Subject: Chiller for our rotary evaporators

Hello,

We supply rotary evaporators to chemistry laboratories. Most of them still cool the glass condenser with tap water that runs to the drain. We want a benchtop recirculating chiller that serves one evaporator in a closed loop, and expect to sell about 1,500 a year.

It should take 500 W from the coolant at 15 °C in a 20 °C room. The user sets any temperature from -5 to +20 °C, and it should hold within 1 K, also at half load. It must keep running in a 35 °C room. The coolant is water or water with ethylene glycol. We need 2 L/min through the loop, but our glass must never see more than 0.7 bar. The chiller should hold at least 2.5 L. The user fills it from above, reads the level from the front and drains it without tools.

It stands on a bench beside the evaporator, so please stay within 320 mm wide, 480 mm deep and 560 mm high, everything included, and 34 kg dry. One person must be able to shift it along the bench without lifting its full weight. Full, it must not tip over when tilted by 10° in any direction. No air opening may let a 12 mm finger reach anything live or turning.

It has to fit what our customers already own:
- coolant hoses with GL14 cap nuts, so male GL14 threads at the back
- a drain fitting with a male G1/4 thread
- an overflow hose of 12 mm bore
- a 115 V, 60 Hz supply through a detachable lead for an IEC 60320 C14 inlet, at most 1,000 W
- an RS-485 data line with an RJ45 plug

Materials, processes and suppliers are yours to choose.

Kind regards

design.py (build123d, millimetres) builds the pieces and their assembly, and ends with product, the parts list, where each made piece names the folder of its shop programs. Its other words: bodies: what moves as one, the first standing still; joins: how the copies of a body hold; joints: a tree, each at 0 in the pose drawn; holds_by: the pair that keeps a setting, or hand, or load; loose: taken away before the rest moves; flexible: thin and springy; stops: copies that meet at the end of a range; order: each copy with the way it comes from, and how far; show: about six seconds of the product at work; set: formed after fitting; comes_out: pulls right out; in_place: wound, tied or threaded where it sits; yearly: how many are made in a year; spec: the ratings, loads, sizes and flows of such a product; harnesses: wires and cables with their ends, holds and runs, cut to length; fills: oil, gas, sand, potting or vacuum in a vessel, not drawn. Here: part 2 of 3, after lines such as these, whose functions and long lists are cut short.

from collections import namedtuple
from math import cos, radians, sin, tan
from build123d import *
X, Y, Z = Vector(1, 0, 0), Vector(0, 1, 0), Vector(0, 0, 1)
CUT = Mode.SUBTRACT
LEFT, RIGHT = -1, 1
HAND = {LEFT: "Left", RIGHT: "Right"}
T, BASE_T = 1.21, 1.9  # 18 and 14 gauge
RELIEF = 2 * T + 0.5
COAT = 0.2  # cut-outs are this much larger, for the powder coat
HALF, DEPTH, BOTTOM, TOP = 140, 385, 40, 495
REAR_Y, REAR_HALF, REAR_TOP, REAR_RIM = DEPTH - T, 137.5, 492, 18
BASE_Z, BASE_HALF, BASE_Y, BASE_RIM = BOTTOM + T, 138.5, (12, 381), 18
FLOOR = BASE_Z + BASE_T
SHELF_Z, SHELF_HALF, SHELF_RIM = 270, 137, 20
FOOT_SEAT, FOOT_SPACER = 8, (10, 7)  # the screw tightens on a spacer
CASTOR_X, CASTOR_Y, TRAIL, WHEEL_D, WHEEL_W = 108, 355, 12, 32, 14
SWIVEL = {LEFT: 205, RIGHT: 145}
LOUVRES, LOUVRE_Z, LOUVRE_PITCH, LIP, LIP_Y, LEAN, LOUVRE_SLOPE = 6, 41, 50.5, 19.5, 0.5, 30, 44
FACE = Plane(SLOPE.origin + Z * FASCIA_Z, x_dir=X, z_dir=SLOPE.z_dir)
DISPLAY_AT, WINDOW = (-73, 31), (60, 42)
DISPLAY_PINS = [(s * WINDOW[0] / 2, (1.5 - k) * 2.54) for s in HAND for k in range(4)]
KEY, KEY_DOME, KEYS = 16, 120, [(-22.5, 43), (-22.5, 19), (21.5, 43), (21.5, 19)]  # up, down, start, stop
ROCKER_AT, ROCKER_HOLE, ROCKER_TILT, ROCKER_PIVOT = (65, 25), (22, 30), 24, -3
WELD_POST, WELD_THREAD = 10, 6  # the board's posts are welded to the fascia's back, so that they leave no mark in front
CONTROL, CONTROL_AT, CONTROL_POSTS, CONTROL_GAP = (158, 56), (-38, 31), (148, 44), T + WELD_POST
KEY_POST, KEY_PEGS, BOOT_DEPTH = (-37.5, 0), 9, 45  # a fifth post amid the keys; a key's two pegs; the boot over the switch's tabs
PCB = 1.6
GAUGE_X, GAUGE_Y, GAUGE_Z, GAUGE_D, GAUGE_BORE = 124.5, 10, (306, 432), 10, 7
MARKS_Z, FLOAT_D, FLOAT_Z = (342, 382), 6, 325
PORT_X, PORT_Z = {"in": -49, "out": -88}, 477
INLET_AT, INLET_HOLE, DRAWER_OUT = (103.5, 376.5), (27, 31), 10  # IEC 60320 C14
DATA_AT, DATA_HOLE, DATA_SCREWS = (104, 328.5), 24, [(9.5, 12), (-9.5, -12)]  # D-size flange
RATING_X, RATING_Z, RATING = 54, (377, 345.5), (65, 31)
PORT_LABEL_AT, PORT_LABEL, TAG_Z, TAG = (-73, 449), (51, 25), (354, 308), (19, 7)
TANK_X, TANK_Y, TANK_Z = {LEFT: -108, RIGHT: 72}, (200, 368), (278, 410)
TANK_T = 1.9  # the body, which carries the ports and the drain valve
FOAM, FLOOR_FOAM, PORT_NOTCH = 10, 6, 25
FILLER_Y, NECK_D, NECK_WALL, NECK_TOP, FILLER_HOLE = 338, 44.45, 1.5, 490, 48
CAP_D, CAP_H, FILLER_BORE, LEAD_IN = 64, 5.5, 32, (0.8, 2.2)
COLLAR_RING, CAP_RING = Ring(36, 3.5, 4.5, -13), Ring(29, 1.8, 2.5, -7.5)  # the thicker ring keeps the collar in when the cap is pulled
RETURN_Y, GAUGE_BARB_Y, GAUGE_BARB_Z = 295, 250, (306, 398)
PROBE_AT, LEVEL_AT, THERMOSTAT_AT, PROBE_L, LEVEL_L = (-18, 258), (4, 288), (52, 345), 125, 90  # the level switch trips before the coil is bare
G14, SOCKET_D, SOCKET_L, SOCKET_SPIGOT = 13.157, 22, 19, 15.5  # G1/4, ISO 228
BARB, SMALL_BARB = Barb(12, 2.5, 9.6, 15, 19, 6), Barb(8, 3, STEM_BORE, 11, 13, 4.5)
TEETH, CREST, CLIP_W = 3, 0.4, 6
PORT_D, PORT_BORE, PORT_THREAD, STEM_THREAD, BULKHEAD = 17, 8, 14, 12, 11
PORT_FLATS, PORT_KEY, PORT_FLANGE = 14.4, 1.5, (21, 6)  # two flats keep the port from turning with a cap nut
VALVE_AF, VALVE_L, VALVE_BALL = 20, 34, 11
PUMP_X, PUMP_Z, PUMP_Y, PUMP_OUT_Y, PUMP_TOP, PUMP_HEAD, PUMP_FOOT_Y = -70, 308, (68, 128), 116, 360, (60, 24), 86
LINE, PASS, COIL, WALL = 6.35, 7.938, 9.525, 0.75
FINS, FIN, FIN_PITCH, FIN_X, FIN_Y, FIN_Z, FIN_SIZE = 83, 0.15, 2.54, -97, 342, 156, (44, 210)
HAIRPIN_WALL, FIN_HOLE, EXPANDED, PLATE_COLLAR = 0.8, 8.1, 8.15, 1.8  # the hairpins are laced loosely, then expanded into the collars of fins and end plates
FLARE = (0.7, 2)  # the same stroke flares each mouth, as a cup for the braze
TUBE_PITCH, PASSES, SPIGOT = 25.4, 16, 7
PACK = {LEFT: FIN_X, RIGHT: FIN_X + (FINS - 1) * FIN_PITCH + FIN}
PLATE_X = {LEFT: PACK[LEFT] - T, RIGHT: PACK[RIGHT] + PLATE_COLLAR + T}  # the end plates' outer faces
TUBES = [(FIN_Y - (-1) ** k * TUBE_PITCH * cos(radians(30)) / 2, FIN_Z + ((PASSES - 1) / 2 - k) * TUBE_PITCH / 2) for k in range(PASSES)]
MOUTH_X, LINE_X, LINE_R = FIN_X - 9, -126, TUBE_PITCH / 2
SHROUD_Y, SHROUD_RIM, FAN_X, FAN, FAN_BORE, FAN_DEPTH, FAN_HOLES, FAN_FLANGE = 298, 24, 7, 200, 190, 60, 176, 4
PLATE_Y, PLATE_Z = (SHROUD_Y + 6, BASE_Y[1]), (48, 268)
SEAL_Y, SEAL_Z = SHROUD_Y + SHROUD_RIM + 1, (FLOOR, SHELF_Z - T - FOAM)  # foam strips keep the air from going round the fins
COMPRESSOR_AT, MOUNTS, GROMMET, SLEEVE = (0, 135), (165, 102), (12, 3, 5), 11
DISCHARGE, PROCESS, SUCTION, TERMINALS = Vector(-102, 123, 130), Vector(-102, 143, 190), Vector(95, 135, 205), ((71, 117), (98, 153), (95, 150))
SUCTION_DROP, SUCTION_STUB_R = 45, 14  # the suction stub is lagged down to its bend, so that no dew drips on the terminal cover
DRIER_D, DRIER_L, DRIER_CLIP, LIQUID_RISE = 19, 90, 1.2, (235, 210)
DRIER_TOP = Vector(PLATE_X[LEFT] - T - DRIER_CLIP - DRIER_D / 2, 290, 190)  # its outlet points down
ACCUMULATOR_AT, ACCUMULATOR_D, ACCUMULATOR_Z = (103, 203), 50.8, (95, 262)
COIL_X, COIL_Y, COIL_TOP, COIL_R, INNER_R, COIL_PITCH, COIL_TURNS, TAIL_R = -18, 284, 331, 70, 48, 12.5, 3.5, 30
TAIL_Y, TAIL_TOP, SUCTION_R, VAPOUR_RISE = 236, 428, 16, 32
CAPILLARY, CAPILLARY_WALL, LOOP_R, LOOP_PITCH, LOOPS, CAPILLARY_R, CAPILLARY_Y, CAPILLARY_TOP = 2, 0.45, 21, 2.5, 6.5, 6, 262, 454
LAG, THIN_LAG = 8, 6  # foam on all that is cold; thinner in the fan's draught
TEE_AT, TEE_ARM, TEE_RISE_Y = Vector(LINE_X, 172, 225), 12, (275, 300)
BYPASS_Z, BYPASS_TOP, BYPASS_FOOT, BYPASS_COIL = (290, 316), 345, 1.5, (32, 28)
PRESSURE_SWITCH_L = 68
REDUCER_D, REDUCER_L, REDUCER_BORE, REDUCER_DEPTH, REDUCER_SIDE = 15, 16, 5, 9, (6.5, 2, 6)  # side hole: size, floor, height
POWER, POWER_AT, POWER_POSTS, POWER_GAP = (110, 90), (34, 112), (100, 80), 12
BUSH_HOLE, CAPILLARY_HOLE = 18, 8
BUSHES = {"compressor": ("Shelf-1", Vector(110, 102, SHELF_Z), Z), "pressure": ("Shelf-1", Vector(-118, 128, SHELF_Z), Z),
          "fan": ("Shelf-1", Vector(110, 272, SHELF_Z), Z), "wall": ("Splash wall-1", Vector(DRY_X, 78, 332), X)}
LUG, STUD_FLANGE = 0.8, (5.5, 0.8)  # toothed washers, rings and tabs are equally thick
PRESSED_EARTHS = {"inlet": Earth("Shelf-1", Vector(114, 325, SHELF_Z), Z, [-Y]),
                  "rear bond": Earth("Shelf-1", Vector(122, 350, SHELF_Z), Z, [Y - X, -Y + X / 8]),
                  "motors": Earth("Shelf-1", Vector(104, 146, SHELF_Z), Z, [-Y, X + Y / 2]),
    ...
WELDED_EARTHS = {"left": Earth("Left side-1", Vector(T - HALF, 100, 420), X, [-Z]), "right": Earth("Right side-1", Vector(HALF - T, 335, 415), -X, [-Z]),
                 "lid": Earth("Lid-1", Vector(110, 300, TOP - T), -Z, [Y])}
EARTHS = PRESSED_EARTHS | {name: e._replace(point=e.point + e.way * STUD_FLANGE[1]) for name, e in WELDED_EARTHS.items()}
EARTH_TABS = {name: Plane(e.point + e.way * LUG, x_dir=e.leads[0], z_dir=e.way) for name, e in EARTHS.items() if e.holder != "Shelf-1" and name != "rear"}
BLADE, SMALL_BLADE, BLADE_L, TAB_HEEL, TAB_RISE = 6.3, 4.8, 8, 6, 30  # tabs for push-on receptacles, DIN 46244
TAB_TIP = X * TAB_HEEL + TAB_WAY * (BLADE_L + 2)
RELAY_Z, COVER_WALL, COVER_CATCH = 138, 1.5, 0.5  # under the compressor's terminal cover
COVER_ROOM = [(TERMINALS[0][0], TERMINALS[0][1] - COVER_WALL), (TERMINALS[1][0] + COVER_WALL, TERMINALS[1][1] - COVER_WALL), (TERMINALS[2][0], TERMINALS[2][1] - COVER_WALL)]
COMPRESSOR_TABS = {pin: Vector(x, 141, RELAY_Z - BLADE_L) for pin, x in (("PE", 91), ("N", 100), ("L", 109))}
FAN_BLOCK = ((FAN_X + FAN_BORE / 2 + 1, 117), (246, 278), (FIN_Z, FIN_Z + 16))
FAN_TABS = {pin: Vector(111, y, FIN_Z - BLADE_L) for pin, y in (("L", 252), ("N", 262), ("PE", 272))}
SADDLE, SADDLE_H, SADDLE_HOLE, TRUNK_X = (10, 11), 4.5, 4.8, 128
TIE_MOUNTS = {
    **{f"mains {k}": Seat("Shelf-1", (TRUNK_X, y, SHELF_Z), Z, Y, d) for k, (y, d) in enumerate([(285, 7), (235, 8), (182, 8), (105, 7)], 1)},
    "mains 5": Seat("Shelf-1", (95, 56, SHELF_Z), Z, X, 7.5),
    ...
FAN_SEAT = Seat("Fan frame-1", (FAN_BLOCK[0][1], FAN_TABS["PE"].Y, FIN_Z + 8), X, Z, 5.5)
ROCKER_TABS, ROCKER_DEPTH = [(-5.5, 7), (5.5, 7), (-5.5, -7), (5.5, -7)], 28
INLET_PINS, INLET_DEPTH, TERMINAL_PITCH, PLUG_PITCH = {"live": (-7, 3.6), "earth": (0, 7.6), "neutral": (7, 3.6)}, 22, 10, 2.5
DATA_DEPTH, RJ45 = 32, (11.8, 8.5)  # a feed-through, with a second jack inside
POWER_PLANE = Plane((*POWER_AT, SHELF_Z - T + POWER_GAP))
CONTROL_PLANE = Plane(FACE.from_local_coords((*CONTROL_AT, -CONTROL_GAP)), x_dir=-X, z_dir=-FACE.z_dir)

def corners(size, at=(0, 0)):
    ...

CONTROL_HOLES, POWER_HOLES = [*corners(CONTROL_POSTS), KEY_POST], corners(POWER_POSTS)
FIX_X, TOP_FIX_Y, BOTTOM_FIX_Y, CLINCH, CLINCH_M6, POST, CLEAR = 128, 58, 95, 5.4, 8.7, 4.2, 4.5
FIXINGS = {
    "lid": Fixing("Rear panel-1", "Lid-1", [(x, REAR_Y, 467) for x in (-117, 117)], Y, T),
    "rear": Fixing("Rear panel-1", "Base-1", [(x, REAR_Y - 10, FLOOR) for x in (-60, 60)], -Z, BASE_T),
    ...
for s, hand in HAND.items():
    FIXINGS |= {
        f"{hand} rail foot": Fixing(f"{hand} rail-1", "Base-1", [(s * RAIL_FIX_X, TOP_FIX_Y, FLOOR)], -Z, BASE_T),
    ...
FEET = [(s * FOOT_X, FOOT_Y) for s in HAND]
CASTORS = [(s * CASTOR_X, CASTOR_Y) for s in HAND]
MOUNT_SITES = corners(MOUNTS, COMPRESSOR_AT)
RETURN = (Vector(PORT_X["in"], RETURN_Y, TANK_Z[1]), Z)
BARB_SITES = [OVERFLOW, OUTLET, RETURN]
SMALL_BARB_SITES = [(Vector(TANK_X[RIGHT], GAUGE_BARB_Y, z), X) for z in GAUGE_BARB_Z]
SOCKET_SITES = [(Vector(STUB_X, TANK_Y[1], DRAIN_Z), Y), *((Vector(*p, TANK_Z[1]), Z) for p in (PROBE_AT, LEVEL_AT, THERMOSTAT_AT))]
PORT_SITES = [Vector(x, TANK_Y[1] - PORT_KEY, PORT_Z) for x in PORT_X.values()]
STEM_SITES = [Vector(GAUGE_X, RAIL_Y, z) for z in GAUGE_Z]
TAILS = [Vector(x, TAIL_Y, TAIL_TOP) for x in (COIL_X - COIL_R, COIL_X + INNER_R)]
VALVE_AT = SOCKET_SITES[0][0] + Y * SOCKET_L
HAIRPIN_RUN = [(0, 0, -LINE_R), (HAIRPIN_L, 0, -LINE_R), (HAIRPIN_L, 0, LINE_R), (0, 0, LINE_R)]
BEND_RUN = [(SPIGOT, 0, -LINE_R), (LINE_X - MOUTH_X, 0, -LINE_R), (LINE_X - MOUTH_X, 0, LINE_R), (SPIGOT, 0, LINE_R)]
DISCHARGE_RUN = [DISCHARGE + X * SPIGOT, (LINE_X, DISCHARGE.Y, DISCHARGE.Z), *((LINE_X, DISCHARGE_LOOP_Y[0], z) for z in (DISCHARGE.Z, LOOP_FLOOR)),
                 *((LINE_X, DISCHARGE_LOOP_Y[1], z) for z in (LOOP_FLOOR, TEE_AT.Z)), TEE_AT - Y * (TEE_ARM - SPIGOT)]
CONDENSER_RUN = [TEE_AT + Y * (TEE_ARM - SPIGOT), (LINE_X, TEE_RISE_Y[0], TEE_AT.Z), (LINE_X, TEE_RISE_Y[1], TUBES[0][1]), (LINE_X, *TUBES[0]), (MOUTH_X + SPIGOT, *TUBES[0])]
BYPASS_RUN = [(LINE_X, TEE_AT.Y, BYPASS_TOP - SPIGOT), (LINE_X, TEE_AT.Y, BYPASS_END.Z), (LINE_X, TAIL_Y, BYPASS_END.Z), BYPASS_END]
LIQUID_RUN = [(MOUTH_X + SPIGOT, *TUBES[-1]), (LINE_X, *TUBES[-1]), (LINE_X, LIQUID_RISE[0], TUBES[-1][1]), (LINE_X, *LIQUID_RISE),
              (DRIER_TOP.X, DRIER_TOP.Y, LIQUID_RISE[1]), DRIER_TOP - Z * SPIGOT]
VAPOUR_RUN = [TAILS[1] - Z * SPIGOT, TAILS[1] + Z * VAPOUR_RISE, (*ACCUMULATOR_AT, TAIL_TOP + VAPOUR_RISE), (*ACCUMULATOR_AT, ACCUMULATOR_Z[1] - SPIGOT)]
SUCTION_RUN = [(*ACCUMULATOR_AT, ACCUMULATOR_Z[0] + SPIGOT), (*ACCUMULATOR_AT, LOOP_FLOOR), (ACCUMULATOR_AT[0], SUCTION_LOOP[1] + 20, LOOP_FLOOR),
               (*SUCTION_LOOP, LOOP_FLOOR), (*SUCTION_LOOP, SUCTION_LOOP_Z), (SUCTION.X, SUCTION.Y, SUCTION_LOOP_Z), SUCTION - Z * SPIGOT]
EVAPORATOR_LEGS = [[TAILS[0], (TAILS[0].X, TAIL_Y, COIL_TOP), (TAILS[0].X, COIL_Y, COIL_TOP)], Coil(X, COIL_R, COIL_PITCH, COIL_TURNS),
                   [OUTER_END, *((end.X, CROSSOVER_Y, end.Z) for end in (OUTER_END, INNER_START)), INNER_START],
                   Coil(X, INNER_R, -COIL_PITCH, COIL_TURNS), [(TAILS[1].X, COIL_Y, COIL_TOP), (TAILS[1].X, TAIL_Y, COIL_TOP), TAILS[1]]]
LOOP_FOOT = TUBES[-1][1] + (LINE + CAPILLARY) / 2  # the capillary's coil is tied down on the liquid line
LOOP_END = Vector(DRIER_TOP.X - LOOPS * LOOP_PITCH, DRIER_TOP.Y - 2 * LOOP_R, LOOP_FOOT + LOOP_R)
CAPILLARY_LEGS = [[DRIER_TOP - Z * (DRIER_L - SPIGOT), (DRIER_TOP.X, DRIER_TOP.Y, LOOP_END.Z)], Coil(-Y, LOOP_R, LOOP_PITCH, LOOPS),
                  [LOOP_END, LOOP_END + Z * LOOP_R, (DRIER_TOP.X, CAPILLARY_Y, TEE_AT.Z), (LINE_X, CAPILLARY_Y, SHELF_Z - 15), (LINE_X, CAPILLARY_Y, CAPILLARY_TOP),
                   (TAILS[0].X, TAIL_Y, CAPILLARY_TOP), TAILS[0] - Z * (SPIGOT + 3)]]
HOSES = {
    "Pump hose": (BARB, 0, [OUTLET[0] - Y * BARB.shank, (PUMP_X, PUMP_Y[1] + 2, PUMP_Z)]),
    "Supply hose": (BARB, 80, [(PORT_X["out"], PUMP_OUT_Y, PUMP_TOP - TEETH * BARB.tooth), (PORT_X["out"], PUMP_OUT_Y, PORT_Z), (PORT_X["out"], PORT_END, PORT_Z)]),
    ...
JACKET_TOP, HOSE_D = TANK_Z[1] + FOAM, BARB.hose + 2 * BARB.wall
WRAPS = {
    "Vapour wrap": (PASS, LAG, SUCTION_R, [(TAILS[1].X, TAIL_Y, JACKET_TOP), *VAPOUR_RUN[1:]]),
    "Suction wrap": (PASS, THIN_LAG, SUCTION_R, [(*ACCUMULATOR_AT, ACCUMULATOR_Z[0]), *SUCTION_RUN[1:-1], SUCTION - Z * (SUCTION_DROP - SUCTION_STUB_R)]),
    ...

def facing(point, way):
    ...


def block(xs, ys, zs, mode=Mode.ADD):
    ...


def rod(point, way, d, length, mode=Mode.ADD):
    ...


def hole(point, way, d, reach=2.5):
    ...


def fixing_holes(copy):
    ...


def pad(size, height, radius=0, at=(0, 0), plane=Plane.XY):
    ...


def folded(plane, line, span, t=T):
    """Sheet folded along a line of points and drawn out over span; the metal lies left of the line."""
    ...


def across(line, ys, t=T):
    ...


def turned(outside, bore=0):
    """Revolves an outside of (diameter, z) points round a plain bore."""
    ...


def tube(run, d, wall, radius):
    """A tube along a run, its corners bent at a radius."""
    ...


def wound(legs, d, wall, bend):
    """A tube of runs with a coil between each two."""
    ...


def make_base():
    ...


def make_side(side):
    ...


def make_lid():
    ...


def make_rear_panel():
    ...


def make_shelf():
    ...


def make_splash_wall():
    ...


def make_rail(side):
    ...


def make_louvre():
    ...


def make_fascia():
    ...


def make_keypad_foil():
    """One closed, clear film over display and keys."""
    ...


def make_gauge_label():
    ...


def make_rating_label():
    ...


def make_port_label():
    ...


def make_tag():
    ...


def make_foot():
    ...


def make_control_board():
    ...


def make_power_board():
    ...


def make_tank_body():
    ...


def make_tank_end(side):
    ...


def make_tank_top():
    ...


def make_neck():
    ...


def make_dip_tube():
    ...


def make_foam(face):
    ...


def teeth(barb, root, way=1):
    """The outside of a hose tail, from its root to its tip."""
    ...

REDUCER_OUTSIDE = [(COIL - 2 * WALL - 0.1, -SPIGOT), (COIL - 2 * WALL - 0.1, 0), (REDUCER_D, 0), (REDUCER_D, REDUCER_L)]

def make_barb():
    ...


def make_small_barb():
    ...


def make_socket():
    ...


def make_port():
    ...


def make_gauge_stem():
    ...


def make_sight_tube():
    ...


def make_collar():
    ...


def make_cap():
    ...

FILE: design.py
# Refrigerant circuit

def make_fin_pack():
    length = PACK[RIGHT] - PACK[LEFT]
    centres = [(y - FIN_Y, z - FIN_Z) for y, z in TUBES]
    with BuildPart() as pack:
        with BuildSketch(*(Plane.XY.offset(k * FIN_PITCH) for k in range(FINS))):
            Rectangle(*FIN_SIZE)
        extrude(amount=FIN)
        with BuildSketch(), Locations(*centres):
            Circle(FIN_HOLE / 2 + FIN)
        extrude(amount=length)
        with BuildSketch(), Locations(*centres):
            Circle(FIN_HOLE / 2)
        extrude(amount=length, mode=CUT)
    return pack.part


def make_end_plate():
    """It reaches to the rear panel, so that hot air can't get back to the fan."""
    with BuildPart() as plate:
        block((FIN_X - T, FIN_X), PLATE_Y, PLATE_Z)
        for centre in TUBES:
            rod((FIN_X, *centre), -X, FIN_HOLE + T, T + PLATE_COLLAR)
            rod((FIN_X, *centre), -X, FIN_HOLE, T + PLATE_COLLAR, CUT)
        fixing_holes("End plate-1")
    return plate.part


def make_air_seal():
    with BuildPart() as seal:
        block(PACK.values(), (SEAL_Y, SEAL_Y + FOAM), (0, FOAM))
    return seal.part


def make_shroud():
    x0, x1, z1, y1 = PLATE_X[LEFT] - T, PLATE_X[RIGHT] + T, SHELF_Z - T, SHROUD_Y + SHROUD_RIM
    with BuildPart() as shroud:
        add(folded(Plane.XY, [(x0, y1), (x0, SHROUD_Y), (x1, SHROUD_Y), (x1, y1)], (FLOOR + RELIEF, z1 - RELIEF)))
        add(folded(Plane.YZ, [(y1, z1), (SHROUD_Y, z1), (SHROUD_Y, FLOOR), (y1, FLOOR)], (x0 + RELIEF, x1 - RELIEF)))
        hole((FAN_X, SHROUD_Y, FIN_Z), Y, FAN_BORE)
        fixing_holes("Shroud-1")
    return shroud.part


def make_laced_hairpin():
    return tube(HAIRPIN_RUN, PASS, HAIRPIN_WALL, LINE_R)


def make_hairpin():
    leg, bore = PLATE_X[RIGHT] + 1 - MOUTH_X, (EXPANDED ** 2 - PASS ** 2 + (PASS - 2 * HAIRPIN_WALL) ** 2) ** 0.5
    with BuildPart() as hairpin:
        add(make_laced_hairpin())
        for mouth in (HAIRPIN_RUN[0], HAIRPIN_RUN[-1]):
            rod(mouth, X, EXPANDED, leg)
            with Locations(facing(mouth, X)):
                Cone(EXPANDED / 2 + FLARE[0], EXPANDED / 2, FLARE[1], align=(Align.CENTER, Align.CENTER, Align.MIN))
                Cone(bore / 2 + FLARE[0], bore / 2, FLARE[1], align=(Align.CENTER, Align.CENTER, Align.MIN), mode=CUT)
            rod(mouth, X, bore, leg, CUT)
    return hairpin.part


def make_return_bend():
    return tube(BEND_RUN, LINE, WALL, LINE_R)


def make_discharge_line():
    return tube(DISCHARGE_RUN, LINE, WALL, LINE_R)


def make_condenser_line():
    return tube(CONDENSER_RUN, LINE, WALL, LINE_R)


def make_bypass_line():
    return tube(BYPASS_RUN, LINE, WALL, LINE_R)


def make_liquid_line():
    return tube(LIQUID_RUN, LINE, WALL, LINE_R)


def make_vapour_line():
    return tube(VAPOUR_RUN, PASS, WALL, SUCTION_R)


def make_suction_line():
    return tube(SUCTION_RUN, PASS, WALL, SUCTION_R)


def make_evaporator():
    return wound(EVAPORATOR_LEGS, COIL, WALL, TAIL_R)


def make_capillary():
    return wound(CAPILLARY_LEGS, CAPILLARY, CAPILLARY_WALL, CAPILLARY_R)


def make_reducer():
    d, floor, z = REDUCER_SIDE
    with BuildPart() as reducer:
        add(turned(REDUCER_OUTSIDE, CAPILLARY + 0.1))
        add(turned([(REDUCER_BORE, -SPIGOT), (REDUCER_BORE, REDUCER_DEPTH), (0.01, REDUCER_DEPTH + 0.3 * REDUCER_BORE)]), mode=CUT)
        rod((floor, 0, z), X, d, REDUCER_D, CUT)
    return reducer.part


# Bought units, to their outside sizes

def shell_outline():
    with BuildSketch() as outline, Locations(COMPRESSOR_AT):
        RectangleRounded(166, 142, 69)
    return outline.sketch


def cover_catches(mode):
    block((98, 102), (COVER_ROOM[1][0] - COVER_CATCH, COVER_ROOM[1][1] + COVER_CATCH), (RELAY_Z + 2, RELAY_Z + 6), mode)


def make_compressor():
    foot, (xs, ys, (floor, roof)) = FLOOR + GROMMET[0], COVER_ROOM
    with BuildPart() as unit:
        extrude(Pos(0, 0, foot + 1) * shell_outline(), 184)
        fillet(unit.faces().sort_by(Axis.Z)[-1].edges(), 50)
        fillet(unit.faces().sort_by(Axis.Z)[0].edges(), 25)
        add(pad((171, 147), 5, 71.5, COMPRESSOR_AT, Plane.XY.offset(168)))
        add(pad((MOUNTS[0] + 28, MOUNTS[1] + 28), GROMMET[1], 14, COMPRESSOR_AT, Plane.XY.offset(foot)))
        for site in MOUNT_SITES:
            hole((*site, foot), Z, 16, 4)
        block(xs, ys, (RELAY_Z, roof))  # start relay and overload
        block(xs, ys, (floor, floor + T))  # the bracket that anchors the lead
        cover_catches(Mode.ADD)
        add([pad((LUG, BLADE), BLADE_L, plane=Plane(tip)) for tip in COMPRESSOR_TABS.values()])
        fixing_holes("Compressor-1")
        for stub in (DISCHARGE, PROCESS):
            rod(stub, X, LINE + 2, 30)
            rod(stub, X, LINE + 0.1, 12, CUT)
        add(tube([SUCTION - Z * SUCTION_DROP - X * 35, SUCTION - Z * SUCTION_DROP, SUCTION], PASS + 2, 0.95, SUCTION_STUB_R))
    return unit.part


def make_terminal_cover():
    cord = TIE_MOUNTS["cord"]
    x, z, mouth = cord.point[0], cord.point[2] + SADDLE_H + cord.bundle / 2, cord.bundle + 4
    with BuildPart() as cover:
        block(*TERMINALS)
        block(*COVER_ROOM, CUT)
        extrude(shell_outline(), TERMINALS[2][1], mode=CUT)
        cover_catches(CUT)
        with BuildSketch(Plane.XZ.offset(-TERMINALS[1][0])):
            SlotCenterPoint((TERMINALS[0][0], z), (x, z), mouth)
        extrude(amount=-COVER_WALL, mode=CUT)
    return cover.part


def make_mount():
    low, neck, top = GROMMET
    return turned([(26, 0), (26, low), (16, low), (16, low + neck), (22, low + neck), (22, low + neck + top)], SLEEVE)


def make_mount_sleeve():
    return turned([(SLEEVE, 0), (SLEEVE, sum(GROMMET)), (22, sum(GROMMET)), (22, sum(GROMMET) + 1.5)], 6.4)


def make_access_valve():
    return turned([(LINE, -SPIGOT), (LINE, 16), (11, 16), (11, 24), (13, 24), (13, 34)])


def make_drier():
    with BuildPart() as drier:
        add(turned([(8.5, 0), (8.5, 10), (DRIER_D, 20), (DRIER_D, DRIER_L - 22), (4.5, DRIER_L - 10), (4.5, DRIER_L)], CAPILLARY + 0.1))
        rod((0, 0, 0), Z, LINE + 0.1, DRIER_L - 22, CUT)
    return drier.part


def make_drier_clip():
    x, (_, y, z) = PLATE_X[LEFT] - T, FIXINGS["drier"].points[0]
    with BuildPart() as clip:
        rod((DRIER_TOP.X, DRIER_TOP.Y, z - 6), Z, DRIER_D + 2 * DRIER_CLIP, 12)
        block((x - 2 * DRIER_CLIP, x), (DRIER_TOP.Y, y + 7), (z - 6, z + 6))
        rod((DRIER_TOP.X, DRIER_TOP.Y, z - 6), Z, DRIER_D - 0.04, 12, CUT)
        hole((x, y, z), X, CLEAR, 3)
    return clip.part


def make_tie():
    with BuildPart() as tie:
        for more, mode in ((1, Mode.ADD), (0, CUT)):
            with BuildSketch(Plane.XZ.offset(LOOP_R - DRIER_TOP.Y)):
                with Locations((DRIER_TOP.X - LOOP_PITCH / 4, LOOP_FOOT), (LOOP_END.X + LOOP_PITCH / 4, LOOP_FOOT)):
                    Circle(CAPILLARY / 2 + more)
                with Locations((LINE_X, TUBES[-1][1])):
                    Circle(LINE / 2 + more)
                make_hull()
            extrude(amount=1.25, both=True, mode=mode)
    return tie.part


def make_accumulator():
    (x, y), (low, high), stub = ACCUMULATOR_AT, ACCUMULATOR_Z, PASS + 2
    with BuildPart() as unit:
        add(Pos(x, y) * turned([(stub, low), (stub, low + 10), (ACCUMULATOR_D, low + 20), (ACCUMULATOR_D, high - 27), (stub, high - 17), (stub, high)], PASS + 0.1))
        add(folded(Plane.YZ, [(y - 20, high - 30), (y - 20, SHELF_Z - T), (y - 48, SHELF_Z - T)], (x - 18, x + 18)))
        fixing_holes("Accumulator-1")
    return unit.part


def make_cross():
    with BuildPart() as cross:
        for way in (Z, -Z, Y, -Y):
            rod((0, 0, 0), way, LINE + 2, TEE_ARM)
        for way in (Z, -Z, Y, -Y):
            rod((0, 0, 0), way, LINE - 2 * WALL, TEE_ARM, CUT)
            rod(way * TEE_ARM, -way, LINE + 0.1, SPIGOT, CUT)
    return cross.part


def make_pressure_switch():
    return turned([(LINE, TEE_ARM - SPIGOT), (LINE, 42), (22, 42), (22, 50), (18, 50), (18, PRESSURE_SWITCH_L)])

def make_bypass_valve():
    (x, y, z), (low, high), half = TEE_AT, BYPASS_Z, 8
    with BuildPart() as valve:
        block((x - half, x + half), (y - half, y + half), BYPASS_Z)
        add(pad((BYPASS_COIL[1],) * 2, BYPASS_COIL[0], 4, (y, (low + high) / 2), Plane.YZ.offset(x + half)))
        add(Pos(x, y) * turned([(LINE, z + TEE_ARM - SPIGOT), (LINE, high), (LINE + 2, high), (LINE + 2, BYPASS_TOP)]))
        rod((x, y, BYPASS_TOP), -Z, LINE + 0.1, SPIGOT, CUT)
        add(folded(Plane.YZ, [(y - 28, SHELF_Z), (y - half + 0.5, SHELF_Z), (y - half + 0.5, high)], (x - half, x + half), BYPASS_FOOT))
        fixing_holes("Bypass valve-1")
    return valve.part


def make_wrap(name):
    bore, wall, radius, run = WRAPS[name]
    return tube(run, bore + 2 * wall, wall, radius)


def make_accumulator_wrap():
    (low, high), d, end = ACCUMULATOR_Z, ACCUMULATOR_D + 2 * THIN_LAG, PASS + 2 * LAG
    with BuildPart() as wrap:
        add(Pos(ACCUMULATOR_AT) * turned([(end, low), (d, low + 17), (d, high - 24), (end, high - SPIGOT)], PASS + 2))
        add(make_accumulator(), mode=CUT)
    return wrap.part


def make_reducer_wrap():
    with BuildPart() as wrap:
        rod((0, 0, JACKET_TOP - TAIL_TOP), Z, REDUCER_D + 2 * LAG, TAIL_TOP - JACKET_TOP + REDUCER_L + 6)
        add(turned([(COIL, JACKET_TOP - TAIL_TOP), (COIL, 0), *REDUCER_OUTSIDE[2:], (CAPILLARY + 4, REDUCER_L), (CAPILLARY + 4, 2 * REDUCER_L)]), mode=CUT)
        rod((0, 0, REDUCER_SIDE[2]), -X, LINE, REDUCER_D + LAG, CUT)
    return wrap.part


def make_pump_wrap():
    (d, depth), face = PUMP_HEAD, Vector(PUMP_X, PUMP_Y[1], PUMP_Z)
    with BuildPart() as wrap:
        rod(face + Y * LAG, -Y, d + 2 * LAG, depth + LAG)
        rod(face, -Y, d, depth, CUT)
        rod(face, Y, HOSE_D + 2, LAG, CUT)
        rod((PORT_X["out"], PUMP_OUT_Y, PUMP_Z), Z, BARB.collar, d, CUT)
        rod(HOSES["Supply hose"][2][0], Z, HOSE_D + 2 * LAG, d, CUT)
    return wrap.part


def make_fan_frame():
    with BuildPart() as frame:
        add(pad((FAN, FAN), FAN_FLANGE, 8))
        rod((0, 0, 0), Z, FAN_BORE + 6, FAN_DEPTH)
        rod((0, 0, 0), Z, FAN_BORE, FAN_DEPTH, CUT)
        with Locations((0, 0, FAN_DEPTH - 2)), PolarLocations(0, 2, angular_range=180):
            Box(FAN_BORE + 2, 8, 4)
        for d in range(90, FAN_BORE, 18):  # the finger guard
            add(Pos(0, 0, FAN_DEPTH - 3) * make_sleeve(d + 4, d, 2))
        rod((0, 0, FAN_DEPTH - 18), Z, 76, 18)
        rod((0, 0, 12), Z, 8, 32)
        with Locations(*corners((FAN_HOLES, FAN_HOLES))):
            Hole(CLEAR / 2)
        add(FAN_PLACE.inverse() * make_fan_terminals())
    return frame.part


def make_fan_terminals():
    with BuildPart() as terminals:
        block(*FAN_BLOCK)
        add(Plane(FAN_SEAT.point, FAN_SEAT.along, FAN_SEAT.up) * make_saddle())
        add([pad((SMALL_BLADE, LUG), BLADE_L, plane=Plane(tip)) for tip in FAN_TABS.values()])
    return terminals.part


def make_fan_rotor():
    with BuildPart() as rotor:
        with Locations((0, 0, 26)), PolarLocations(62, 5):
            Box(66, 52, 1.5, rotation=(32, 0, 0))
        rod((0, 0, 0), Z, FAN_BORE - 4, FAN_DEPTH, Mode.INTERSECT)
        rod((0, 0, 8), Z, 76, FAN_DEPTH - 26.1)
        rod((0, 0, 11.9), Z, 8.06, FAN_DEPTH, CUT)
    return rotor.part


def make_pump():
    (y0, y1), out = PUMP_Y, Vector(PORT_X["out"], PUMP_OUT_Y, PUMP_Z)
    root = PUMP_TOP - PUMP_Z - TEETH * BARB.tooth
    with BuildPart() as pump:
        add(pad((80, 34), 3, 4, (PUMP_X, PUMP_FOOT_Y), Plane.XY.offset(SHELF_Z)))
        block((PUMP_X - 15, PUMP_X + 15), (PUMP_FOOT_Y - 14, PUMP_FOOT_Y + 14), (SHELF_Z, PUMP_Z))
        rod((PUMP_X, y0, PUMP_Z), Y, 52, y1 - y0)
        rod((PUMP_X, y1, PUMP_Z), -Y, *PUMP_HEAD)
        add(facing((PUMP_X, y1, PUMP_Z), Y) * turned([(BARB.collar, 0), (BARB.collar, 2), *teeth(BARB, 2)]))
        add(Pos(out) * turned([(BARB.collar, 0), (BARB.collar, root), *teeth(BARB, root)]))
        rod((PUMP_X, PUMP_OUT_Y - 6, PUMP_Z), Y, 48, 12, CUT)
        rod((PUMP_X, PUMP_OUT_Y, PUMP_Z), Y, BARB.bore, 40, CUT)
        rod(out, Z, BARB.bore, PUMP_TOP - PUMP_Z, CUT)
        fixing_holes("Pump-1")
    return pump.part


def make_hose(name):
    barb, radius, run = HOSES[name]
    return tube(run, barb.hose + 2 * barb.wall, barb.wall, radius)


def make_clip(barb):
    d = barb.hose + 2 * barb.wall - 0.6
    with BuildPart() as clip:
        rod((0, 0, 0), Z, d + 2, CLIP_W)
        block((0, d / 2 + 3.5), (-2.5, 2.5), (0, CLIP_W))
        rod((0, 0, 0), Z, d, CLIP_W, CUT)
    return clip.part


def make_sensor(d, length):
    with BuildPart() as sensor:
        with BuildSketch():
            RegularPolygon(8.5, 6, major_radius=False)
        extrude(amount=7)
        add(turned([(d, -length), (d, -10), (G14, -10), (G14, 0), (10, 0), (10, 16)]))
    return sensor.part


def sector(radii, zs, start, angle):
    with BuildPart() as part:
        with BuildSketch(Plane.XZ.rotated((0, 0, start))), Locations((radii[0], zs[0])):
            Rectangle(radii[1] - radii[0], zs[1] - zs[0], align=Align.MIN)
        revolve(axis=Axis.Z, revolution_arc=angle)
    return part.part


def make_valve_body():
    ball = Vector(0, VALVE_BALL, 0)
    with BuildPart() as body:
        with BuildSketch(Plane.XZ):
            RegularPolygon(VALVE_AF / 2, 6, major_radius=False)
        extrude(amount=-VALVE_L)
        add(facing((0, 0, 0), Y) * turned([(VALVE_AF - 1, 0), (VALVE_AF + 4, 2), (VALVE_AF + 4, VALVE_L - 2), (VALVE_AF - 1, VALVE_L)]), mode=Mode.INTERSECT)
        rod((0, 0, 0), -Y, G14, 10)
        rod(ball + Z * 8, Z, 10, 3)
        rod((0, -10, 0), Y, 8, VALVE_L + 10, CUT)
        rod((0, VALVE_L, 0), -Y, G14, 11, CUT)
        rod(ball, Z, 5.06, VALVE_AF, CUT)
        with Locations(ball):
            Sphere(7.03, rotation=(90, 0, 0), mode=CUT)
        add(turned([(G14, -1), (G14 + 2, 0)]).moved(facing((0, VALVE_L, 0), Y)), mode=CUT)
        add(Pos(ball) * sector((3, 4.4), (10, 12.5), 210, 30))  # the lever's stop
    return body.part


def make_valve_lever():
    with BuildPart() as lever:
        with BuildSketch(Plane.XZ):
            Polygon((-7, 11.05), (7, 11.05), (9, 13), (22, 13), (22, 24), (-5.5, 23), align=None)
        extrude(amount=5.5, both=True)
        fillet(lever.edges().filter_by(Axis.Y).sort_by(Axis.Z)[-2:], 2)
        add(sector((2.8, 4.6), (10, 13), 120, 120), mode=CUT)
        rod((0, 0, 20), Z, 4.5, 5, CUT)
        rod((0, 0, 0), Z, 5, 15)
        Sphere(7)
        hole((0, 0, 0), X, 8, 8)
    return lever.part


def make_rocker_body():
    w, h = ROCKER_HOLE
    with BuildPart() as body:
        add(pad((w + 5, h + 2.5), 2, 2))
        add(pad((w - 0.1, h - 0.1), -18))
        add(pad((10, h + 1.2), -3, plane=Plane.XY.offset(-T - COAT)))
        block((-10, 10), (-13.5, 13.5), (ROCKER_PIVOT, 2), CUT)
        for at in ROCKER_TABS:
            add(pad((BLADE, LUG), -ROCKER_DEPTH + 18, at=at, plane=Plane.XY.offset(-18)))
    return body.part


def make_rocker():
    lift = 12 * tan(radians(ROCKER_TILT))
    with BuildPart() as rocker:
        with BuildSketch(Plane.YZ):
            Polygon((-13, 0), (0, 0), (12, lift), (9.5, 11.5), (-1.5, 7.5), (-11.5, 6.5), align=None)
        extrude(amount=9.9, both=True)
    return rocker.part


def make_boot():
    with BuildPart() as boot:
        add(pad([size + 2 for size in ROCKER_HOLE], 5 - BOOT_DEPTH, 1, plane=Plane.XY.offset(-5)))
        add(pad([size - 0.4 for size in ROCKER_HOLE], -BOOT_DEPTH), mode=CUT)
    return boot.part


def make_key():
    """The foil bears on the middle of a slightly domed cap."""
    with BuildPart() as key:
        add(pad((KEY, KEY), -3, 0.5))
        with Locations(Pos(0, 0, -KEY_DOME) * Rot(0, 90, 0) * Rot(0, 0, 90)):
            Sphere(KEY_DOME, mode=Mode.INTERSECT)
        add(pad((12, 12), 3.5, plane=Plane.XY.offset(-CONTROL_GAP)))
        rod((0, 0, -CONTROL_GAP), Z, 5, CONTROL_GAP - 2)
        for side in HAND:
            rod((0, side * KEY_PEGS / 2, -CONTROL_GAP), -Z, 1.8, PCB)
    return key.part


def make_display():
    with BuildPart() as display:
        add(pad((WINDOW[0] - 0.4, WINDOW[1] - 0.4), -T - 0.3))
        add(pad((WINDOW[0] + 6, WINDOW[1] + 6), -5, plane=Plane.XY.offset(-T - 0.3)))
        for side in HAND:
            add(pad((2.5, 10), 3 - CONTROL_GAP, at=(side * WINDOW[0] / 2, 0), plane=Plane.XY.offset(-3)))
        add([pad((0.64, 0.64), -PCB - 1.4, at=at, plane=Plane.XY.offset(-CONTROL_GAP)) for at in DISPLAY_PINS])
    return display.part


def make_inlet():
    w, h = INLET_HOLE
    with BuildPart() as inlet:
        add(pad((w + 3.5, h + 4), 2.5, 2.5))
        add(pad((w - 0.1, h - 0.1), -INLET_DEPTH))
        add(pad((w + 1.2, 10), -3, plane=Plane.XY.offset(-T - COAT)))
        with BuildSketch(Plane.XY.offset(2.5)):
            Polygon((-12.2, -2.5), (12.2, -2.5), (12.2, 9), (7.4, 13.8), (-7.4, 13.8), (-12.2, 9), align=None)
            with Locations((0, -9.5)):
                Rectangle(24, 9)
        extrude(amount=-18, mode=CUT)
        for at in INLET_PINS.values():
            add(pad((2, 4), INLET_DEPTH - 1, at=at, plane=Plane.XY.offset(-INLET_DEPTH)))
            add(pad((LUG, BLADE), -BLADE_L, at=at, plane=Plane.XY.offset(-INLET_DEPTH)))
    return inlet.part


def make_fuse_drawer():
    with BuildPart() as drawer:
        add(pad((23.8, 8.8), 18, at=(0, -9.5), plane=Plane.XY.offset(DRAWER_OUT - 15.5)))
        block((-4, 4), (-8, -5), (DRAWER_OUT - 2, DRAWER_OUT + 3), CUT)
    return drawer.part


def make_data_socket():
    with BuildPart() as socket:
        add(pad((26, 31), 2, 3.5))
        add(turned([(DATA_HOLE - 0.4, -20), (DATA_HOLE - 0.4, 0), (22, 0), (22, 4)]))
        add(pad([size + 4 for size in RJ45], -DATA_DEPTH))
        rod((0, 0, 4), -Z, 19, 5, CUT)
        add([pad(RJ45, -14), pad(RJ45, 14, plane=Plane.XY.offset(-DATA_DEPTH))], mode=CUT)
        add(pad((7, 3.5), 6, 1, (0, 12.5)))
        with Locations(*((-x, y) for x, y in DATA_SCREWS)):
            Hole(1.6)
    return socket.part


def make_castor_head():
    return turned([(8, WHEEL_D + 1), (8, WHEEL_D + 4.5), (25, WHEEL_D + 4.5), (25, BASE_Z), (6, BASE_Z), (6, BASE_Z + 7)])


def make_castor_fork():
    cheek, crown = WHEEL_W / 2 + 1.7, WHEEL_D + 1
    with BuildPart() as fork:
        with BuildSketch(Plane.XZ):
            with Locations((TRAIL, WHEEL_D / 2)):
                Circle(5)
            with Locations((0, crown)):
                Rectangle(18, 2)
            make_hull()
        extrude(amount=cheek, both=True)
        block((-20, 30), (1.5 - cheek, cheek - 1.5), (0, crown), CUT)
        rod((0, 0, crown), Z, 25, 3.45)
        rod((0, 0, crown), Z, 8.06, 4, CUT)
        rod((TRAIL, -cheek - 1.5, WHEEL_D / 2), Y, 5, 2 * cheek + 3)
    return fork.part


def make_castor_wheel():
    w = WHEEL_W / 2
    with BuildPart() as wheel:
        add(turned([(WHEEL_D, -w), (WHEEL_D, w)], 5.06))
        fillet(wheel.edges().filter_by(GeomType.CIRCLE).group_by(SortBy.RADIUS)[-1], 2.5)
        for z in (-w, w - 2):
            add(turned([(WHEEL_D - 8, z), (WHEEL_D - 8, z + 2)], 10), mode=CUT)
    return wheel.part


def make_bush(d, bore):
    return turned([(d, -T - 2), (d + 1.5, -T), (d, -T), (d, 0), (d + 6, 0), (d + 6, 2)], bore)


def make_saddle():
    """A bridge for a tie; the bundle lies along x."""
    with BuildPart() as saddle:
        add(pad(SADDLE, SADDLE_H, 1))
        add(pad((4, SADDLE[1]), 1.8, plane=Plane.XY.offset(1.2)), mode=CUT)
    return saddle.part


def make_tie_mount():
    with BuildPart() as mount:
        add([make_saddle(), turned([(3, -T - 3), (SADDLE_HOLE + 0.8, -T), (SADDLE_HOLE, -T), (SADDLE_HOLE, 0)])])
        add(pad((2, SADDLE[1]), -T - 3), mode=CUT)
    return mount.part


def make_earth_tab():
    with BuildPart() as tab:
        add(across([(0, 0), (TAB_HEEL, 0), (TAB_TIP.X, TAB_TIP.Z)], (-BLADE / 2, BLADE / 2), LUG))
        rod((0, 0, 0), Z, 8, LUG)
        hole((0, 0, 0), Z, 4.3)
    return tab.part


def make_mark():
    return turned([(GAUGE_D + 0.6, -2), (GAUGE_D + 0.6, 2)], GAUGE_D + 0.04)


def make_float():
    with BuildPart() as ball:
        Sphere(FLOAT_D / 2)
    return ball.part


def make_o_ring(size):
    with BuildPart() as ring:
        Torus((size.bore + size.cord) / 2, size.cord / 2)
    return ring.part


def make_screw(d, length, head, height, key):
    """A screw with a domed head and a socket."""
    with BuildPart() as screw:
        add(turned([(d * 0.8, -length), (d, d / 8 - length), (d, 0), (head, 0), (head, height)]))
        fillet(screw.edges().sort_by(Axis.Z)[-1], min(height * 0.8, (head - key) / 2 - 0.4))
        with BuildSketch(Plane.XY.offset(height)):
            RegularPolygon(key / 2, 6, major_radius=False)
        extrude(amount=-height * 0.6, mode=CUT)
    return screw.part


def make_nut(d, flats, height):
    with BuildPart() as nut:
        with BuildSketch():
            RegularPolygon(flats / 2, 6, major_radius=False)
            Circle(d / 2, mode=CUT)
        extrude(amount=height)
    return nut.part


def make_lock_nut():
    with BuildPart() as nut:
        add([make_nut(4, 7, 3.2), make_sleeve(6.6, 4, 5)])
    return nut.part


def make_bolt(d, length, flats, height):
    with BuildPart() as bolt:
        add(make_nut(d, flats, height))
        rod((0, 0, height), -Z, d, length + height)
    return bolt.part


def make_clinch_nut(d, shank, body, height):
    return turned([(shank, -0.9), (shank, 0), (body, 0), (body, height)], d)


def make_weld_stud():
    return turned([(STUD_FLANGE[0], 0), STUD_FLANGE, (4, STUD_FLANGE[1]), (4, 10)])


def make_weld_post():
    with BuildPart() as post:
        add(turned([(6.5, 0), (6.5, 0.8), (5, 0.8), (5, WELD_POST)]))
        rod((0, 0, WELD_POST), -Z, 3, WELD_THREAD, CUT)
    return post.part


def make_sleeve(d, bore, length):
    return turned([(d, 0), (d, length)], bore)


def tube_pair(k):
    """The place of the U that joins condenser tubes k and k + 1."""
    a, b = (Vector(MOUTH_X, *TUBES[k + i]) for i in (0, 1))
    return Plane((a + b) / 2, x_dir=X, z_dir=a - b).location


def clip_sites(barb):
    """A clip at each end of each hose of one size: its hose, its place and its way along the hose."""
    runs = [(name, [Vector(p) for p in run]) for name, (size, _, run) in HOSES.items() if size == barb]
    return [(name, end + (way := (inner - end).normalized()) * 3, way) for name, run in runs for end, inner in (run[:2], run[:-3:-1])]


SCREW_SITES = [(name, Vector(p), fixing) for name, fixing in FIXINGS.items() for p in fixing.points]
BOARD_POSTS = [(plane, at) for plane, holes in ((CONTROL_PLANE, CONTROL_HOLES), (POWER_PLANE, POWER_HOLES)) for at in holes]
REAR = Plane((0, REAR_Y, 0), x_dir=-X, z_dir=Y)
INLET_PLACE, DATA_PLACE = (REAR.location * Pos(-x, z) for x, z in (INLET_AT, DATA_AT))
FAN_PLACE = facing((FAN_X, SHROUD_Y, FIN_Z), -Y)
FORKS = [Pos(site) * Rot(0, 0, SWIVEL[s]) for s, site in zip(HAND, CASTORS)]
WHEELS = [fork * Pos(TRAIL, 0, WHEEL_D / 2) * Rot(90, 0, 0) for fork in FORKS]

if __name__ == "__main__":
    louvre, foot, end_plate, hairpin, return_bend = make_louvre(), make_foot(), make_end_plate(), make_hairpin(), make_return_bend()
    barb, small_barb, socket, port, stem = make_barb(), make_small_barb(), make_socket(), make_port(), make_gauge_stem()
    screw, clinch, big_clinch = make_screw(4, 8, 7.6, 2.2, 2.5), make_clinch_nut(4, CLINCH, 7.9, 2), make_clinch_nut(6, CLINCH_M6, 11, 4)
    assembly = Compound(children=[
        Location() * make_base(),  # Base-1
        Location() * make_side(LEFT),  # Left side-1
        Location() * make_side(RIGHT),  # Right side-1
        Location() * make_lid(),  # Lid-1
        Location() * make_rear_panel(),  # Rear panel-1
        Location() * make_shelf(),  # Shelf-1
        Location() * make_splash_wall(),  # Splash wall-1
        Location() * make_rail(LEFT),  # Left rail-1
        Location() * make_rail(RIGHT),  # Right rail-1
        *[Pos(0, 0, LOUVRE_Z + k * LOUVRE_PITCH) * louvre for k in range(LOUVRES)],  # Louvre
        Location() * make_fascia(),  # Fascia-1
        FACE.location * make_keypad_foil(),  # Keypad foil-1
        *[FACE.location * Pos(at) * make_key() for at in KEYS[:3]],  # Green key
        FACE.location * Pos(KEYS[3]) * make_key(),  # Red key-1
        FACE.location * Pos(DISPLAY_AT) * make_display(),  # Display-1
        FACE.location * Pos(ROCKER_AT) * make_rocker_body(),  # Switch body-1
        FACE.location * Pos(*ROCKER_AT, ROCKER_PIVOT) * make_rocker(),  # Switch rocker-1
        FACE.location * Pos(ROCKER_AT) * make_boot(),  # Switch boot-1
        CONTROL_PLANE.location * make_control_board(),  # Control board-1
        POWER_PLANE.location * make_power_board(),  # Power board-1
        *[CONTROL_PLANE.location * Pos(*at, -WELD_POST) * make_weld_post() for at in CONTROL_HOLES],  # Short post
        *[POWER_PLANE.location * Pos(*at, -POWER_GAP) * make_sleeve(POST, 3, POWER_GAP) for at in POWER_HOLES],  # Long post
        *[plane.location * Pos(*at, PCB) * make_screw(3, 6, 5.7, 1.65, 2) for plane, at in BOARD_POSTS],  # Board screw
        Plane.XZ.location * make_gauge_label(),  # Gauge label-1
        *[REAR.location * Pos(-RATING_X, z) * make_rating_label() for z in RATING_Z],  # Rating label
        REAR.location * Pos(-PORT_LABEL_AT[0], PORT_LABEL_AT[1]) * make_port_label(),  # Port label-1
        *[REAR.location * Pos(-DATA_AT[0], z) * make_tag() for z in TAG_Z],  # Tag
        INLET_PLACE * make_inlet(),  # Inlet-1
        INLET_PLACE * make_fuse_drawer(),  # Fuse drawer-1
        DATA_PLACE * make_data_socket(),  # Data socket-1
        *[DATA_PLACE * Pos(-x, y, 2) * make_screw(3, 8, 5.7, 1.65, 2) for x, y in DATA_SCREWS],  # Socket screw
        *[DATA_PLACE * Pos(-x, y, -T - 2.4) * make_nut(3, 5.5, 2.4) for x, y in DATA_SCREWS],  # Socket nut
        *[facing(e.point - e.way * T, e.way) * make_sleeve(4, 0, 12) for e in PRESSED_EARTHS.values()],  # Earth stud
        *[facing(e.point, e.way) * make_weld_stud() for e in WELDED_EARTHS.values()],  # Weld stud
        *[facing(e.point, e.way) * make_sleeve(8, 4.3, LUG) for e in EARTHS.values()],  # Earth washer
        *[plane.location * make_earth_tab() for plane in EARTH_TABS.values()],  # Earth tab
        *[facing(e.point + e.way * LUG * (1 + len(e.leads)), e.way) * make_lock_nut() for e in EARTHS.values()],  # Earth nut
        *[facing(point, way) * make_bush(BUSH_HOLE, BUSH_HOLE - 3) for _, point, way in BUSHES.values()],  # Cable grommet
        *[Plane(seat.point, seat.along, seat.up).location * make_tie_mount() for seat in TIE_MOUNTS.values()],  # Tie mount
        Pos(LINE_X, CAPILLARY_Y, SHELF_Z) * make_bush(CAPILLARY_HOLE, CAPILLARY - 0.8),  # Capillary grommet-1
        *[Pos(site) * foot for site in FEET],  # Foot
        *[facing((*site, BASE_Z), -Z) * make_sleeve(FOOT_SPACER[0], 6.4, FOOT_SPACER[1]) for site in FEET],  # Foot spacer
        *[facing((*site, BASE_Z - FOOT_SPACER[1]), -Z) * make_sleeve(14, 6.4, 1.6) for site in FEET],  # Foot washer
        *[facing((*site, BASE_Z - FOOT_SPACER[1] - 1.6), -Z) * make_screw(6, 16, 10.5, 3.3, 4) for site in FEET],  # Foot screw
        *[Pos(site) * make_castor_head() for site in CASTORS],  # Castor head
        *[place * make_castor_fork() for place in FORKS],  # Castor fork
        *[place * make_castor_wheel() for place in WHEELS],  # Castor wheel
        *[Pos(*site, FLOOR) * big_clinch for site in FEET + CASTORS],  # Clinch nut M6
        *[facing((*site, BASE_Z), -Z) * big_clinch for site in MOUNT_SITES],  # Clinch nut M6
        *[facing(p - f.way * (BASE_T if f.nut_in == "Base-1" else T), -f.way) * clinch for _, p, f in SCREW_SITES],  # Clinch nut
        *[facing(p + f.way * f.grip, f.way) * screw for _, p, f in SCREW_SITES],  # Screw
        Location() * make_compressor(),  # Compressor-1
        Location() * make_terminal_cover(),  # Terminal cover-1
        *[Pos(*site, FLOOR) * make_mount() for site in MOUNT_SITES],  # Mount
        *[Pos(*site, FLOOR) * make_mount_sleeve() for site in MOUNT_SITES],  # Mount sleeve
        *[Pos(*site, FLOOR + sum(GROMMET) + 1.5) * make_bolt(6, 30, 10, 4) for site in MOUNT_SITES],  # Mount bolt
        facing(PROCESS, -X) * make_access_valve(),  # Access valve-1
        Plane((FIN_X, FIN_Y, FIN_Z), x_dir=Y, z_dir=X).location * make_fin_pack(),  # Fin pack-1
        *[Pos(x, 0, 0) * end_plate for x in (0, PLATE_X[RIGHT] - FIN_X)],  # End plate
        *[tube_pair(k) * hairpin for k in range(0, PASSES, 2)],  # Hairpin
        *[tube_pair(k) * return_bend for k in range(1, PASSES - 1, 2)],  # Return bend
        Location() * make_shroud(),  # Shroud-1
        *[Pos(0, 0, z) * make_air_seal() for z in SEAL_Z],  # Air seal
        FAN_PLACE * make_fan_frame(),  # Fan frame-1
        FAN_PLACE * make_fan_rotor(),  # Fan rotor-1
        Location() * make_discharge_line(),  # Discharge line-1
        Pos(TEE_AT) * make_cross(),  # Cross-1
        facing(TEE_AT, -Z) * make_pressure_switch(),  # Pressure switch-1
        Location() * make_condenser_line(),  # Condenser line-1
        Location() * make_bypass_valve(),  # Bypass valve-1
        Location() * make_bypass_line(),  # Bypass line-1
        Location() * make_liquid_line(),  # Liquid line-1
        facing(DRIER_TOP, -Z) * make_drier(),  # Drier-1
        Location() * make_drier_clip(),  # Drier clip-1
        Location() * make_capillary(),  # Capillary-1
        Location() * make_tie(),  # Cable tie-1
        Pos(TAILS[0]) * Rot(0, 0, 180) * make_reducer(),  # Reducer-1
        Location() * make_evaporator(),  # Evaporator-1
        Location() * make_vapour_line(),  # Vapour line-1
        Location() * make_accumulator(),  # Accumulator-1
        Location() * make_suction_line(),  # Suction line-1
        Pos(TAILS[0]) * make_reducer_wrap(),  # Reducer wrap-1
        Location() * make_accumulator_wrap(),  # Accumulator wrap-1
        Location() * make_pump_wrap(),  # Pump wrap-1
        Location() * make_wrap("Vapour wrap"),  # Vapour wrap-1
        Location() * make_wrap("Suction wrap"),  # Suction wrap-1
        Location() * make_wrap("Neck wrap"),  # Neck wrap-1
        Location() * make_wrap("Intake wrap"),  # Intake wrap-1
        Location() * make_wrap("Supply wrap"),  # Supply wrap-1
        Location() * make_wrap("Return wrap"),  # Return wrap-1
        Location() * make_tank_body(),  # Tank body-1
        Location() * make_tank_end(LEFT),  # Left tank end-1
        Location() * make_tank_end(RIGHT),  # Right tank end-1
        Location() * make_tank_top(),  # Tank top-1
        Pos(0, FILLER_Y, TANK_Z[1]) * make_neck(),  # Neck-1
        Pos(RETURN[0].X, RETURN_Y) * make_dip_tube(),  # Dip tube-1

        *[facing(*site) * barb for site in BARB_SITES],  # Barb
        *[facing(*site) * small_barb for site in SMALL_BARB_SITES],  # Small barb
        *[facing(*site) * socket for site in SOCKET_SITES],  # Socket
        Location() * make_foam("Front"),  # Front foam-1
        Location() * make_foam("Rear"),  # Rear foam-1
        Location() * make_foam("Left"),  # Left foam-1
        Location() * make_foam("Right"),  # Right foam-1
        Location() * make_foam("Top"),  # Top foam-1
        Location() * make_foam("Strip"),  # Strip foam-1
        Location() * make_foam("Floor"),  # Floor foam-1
        Location() * make_foam("Upstand"),  # Upstand foam-1
        Pos(*PROBE_AT, TANK_Z[1] + SOCKET_L) * make_sensor(6, PROBE_L),  # Probe-1
        Pos(*THERMOSTAT_AT, TANK_Z[1] + SOCKET_L) * make_sensor(6, PROBE_L),  # Thermostat-1
        Pos(*LEVEL_AT, TANK_Z[1] + SOCKET_L) * make_sensor(8, LEVEL_L),  # Level switch-1
        *[Plane(site, x_dir=Z, z_dir=Y).location * port for site in PORT_SITES],  # Port
        *[facing(site - Y * (TANK_T - PORT_KEY), -Y) * make_nut(PORT_THREAD, 21, 7) for site in PORT_SITES],  # Port nut
        Pos(VALVE_AT) * make_valve_body(),  # Valve body-1
        Pos(VALVE_AT + Y * VALVE_BALL) * make_valve_lever(),  # Valve lever-1
        Location() * make_pump(),  # Pump-1
        Location() * make_hose("Pump hose"),  # Pump hose-1
        Location() * make_hose("Supply hose"),  # Supply hose-1
        Location() * make_hose("Return hose"),  # Return hose-1
        Location() * make_hose("Gauge hose"),  # Gauge hose-1
        Location() * make_hose("Vent hose"),  # Vent hose-1
        *[facing(point, way) * Rot(0, 0, 90) * make_clip(BARB) for _, point, way in clip_sites(BARB)],  # Clip
        *[facing(point, way) * make_clip(SMALL_BARB) for _, point, way in clip_sites(SMALL_BARB)],  # Small clip
        *[Plane(site, x_dir=way, z_dir=-Y).location * stem for site, way in zip(STEM_SITES, (Z, -Z))],  # Gauge stem
        *[facing(site + Y * T, Y) * make_nut(STEM_THREAD, 18, 6) for site in STEM_SITES],  # Stem nut
        Pos(GAUGE_X, GAUGE_Y) * make_sight_tube(),  # Sight tube-1
        *[Pos(GAUGE_X, GAUGE_Y, z) * make_mark() for z in MARKS_Z],  # Level mark
        Pos(GAUGE_X, GAUGE_Y, FLOAT_Z) * make_float(),  # Float-1
        Pos(0, FILLER_Y, TOP) * make_collar(),  # Collar-1
        Pos(0, FILLER_Y, TOP + COLLAR_RING.z) * make_o_ring(COLLAR_RING),  # Collar ring-1
        Pos(0, FILLER_Y, TOP + CAP_H) * make_cap(),  # Cap-1
        Pos(0, FILLER_Y, TOP + CAP_H + CAP_RING.z) * make_o_ring(CAP_RING),  # Cap ring-1
    ])


def copies(piece, count, first=1):
    return [f"{piece}-{k}" for k in range(first, first + count)]


def made(material, finish, *names):
    return {name: {"folder": name.lower().replace(" ", "_"), "material": material, "finish": finish} for name in names}


def bought(what, *names, **more):
    return {name: {"bought": what, **more} for name in names}


def thread(male, d, pitch, start, end):
    return {"male": male, "d": d, "pitch": pitch, "from": start, "to": end}


def put(names, way, travel):
    return {"put": [names] if isinstance(names, str) else names, "from": way, "travel": travel}


def group(name, first, *steps):
    return {"group": name, "steps": [{"put": [first]}, *steps]}


def clinched(*holders):
    """Steps that press the M4 nuts into some pieces."""
    return [put([f"Clinch nut-{k}" for k, site in enumerate(SCREW_SITES, 1) if site[0] == name], -f.way, 8) for name, f in FIXINGS.items() if f.nut_in in holders]


def screwed(*names):
    return [put([f"Screw-{k}" for k, site in enumerate(SCREW_SITES, 1) if site[0] == name], FIXINGS[name].way, 70 if name == "pump" else 12) for name in names]


def named(piece, sites):
    return dict(zip(sites, copies(piece, len(sites))))


STUDS, WASHERS, TABS, NUTS = named("Earth stud", PRESSED_EARTHS) | named("Weld stud", WELDED_EARTHS), named("Earth washer", EARTHS), named("Earth tab", EARTH_TABS), named("Earth nut", EARTHS)
SEATS, SADDLES, GROMMETS = TIE_MOUNTS | {"anchor": FAN_SEAT}, named("Tie mount", TIE_MOUNTS) | {"anchor": FAN_SEAT.holder}, named("Cable grommet", BUSHES)
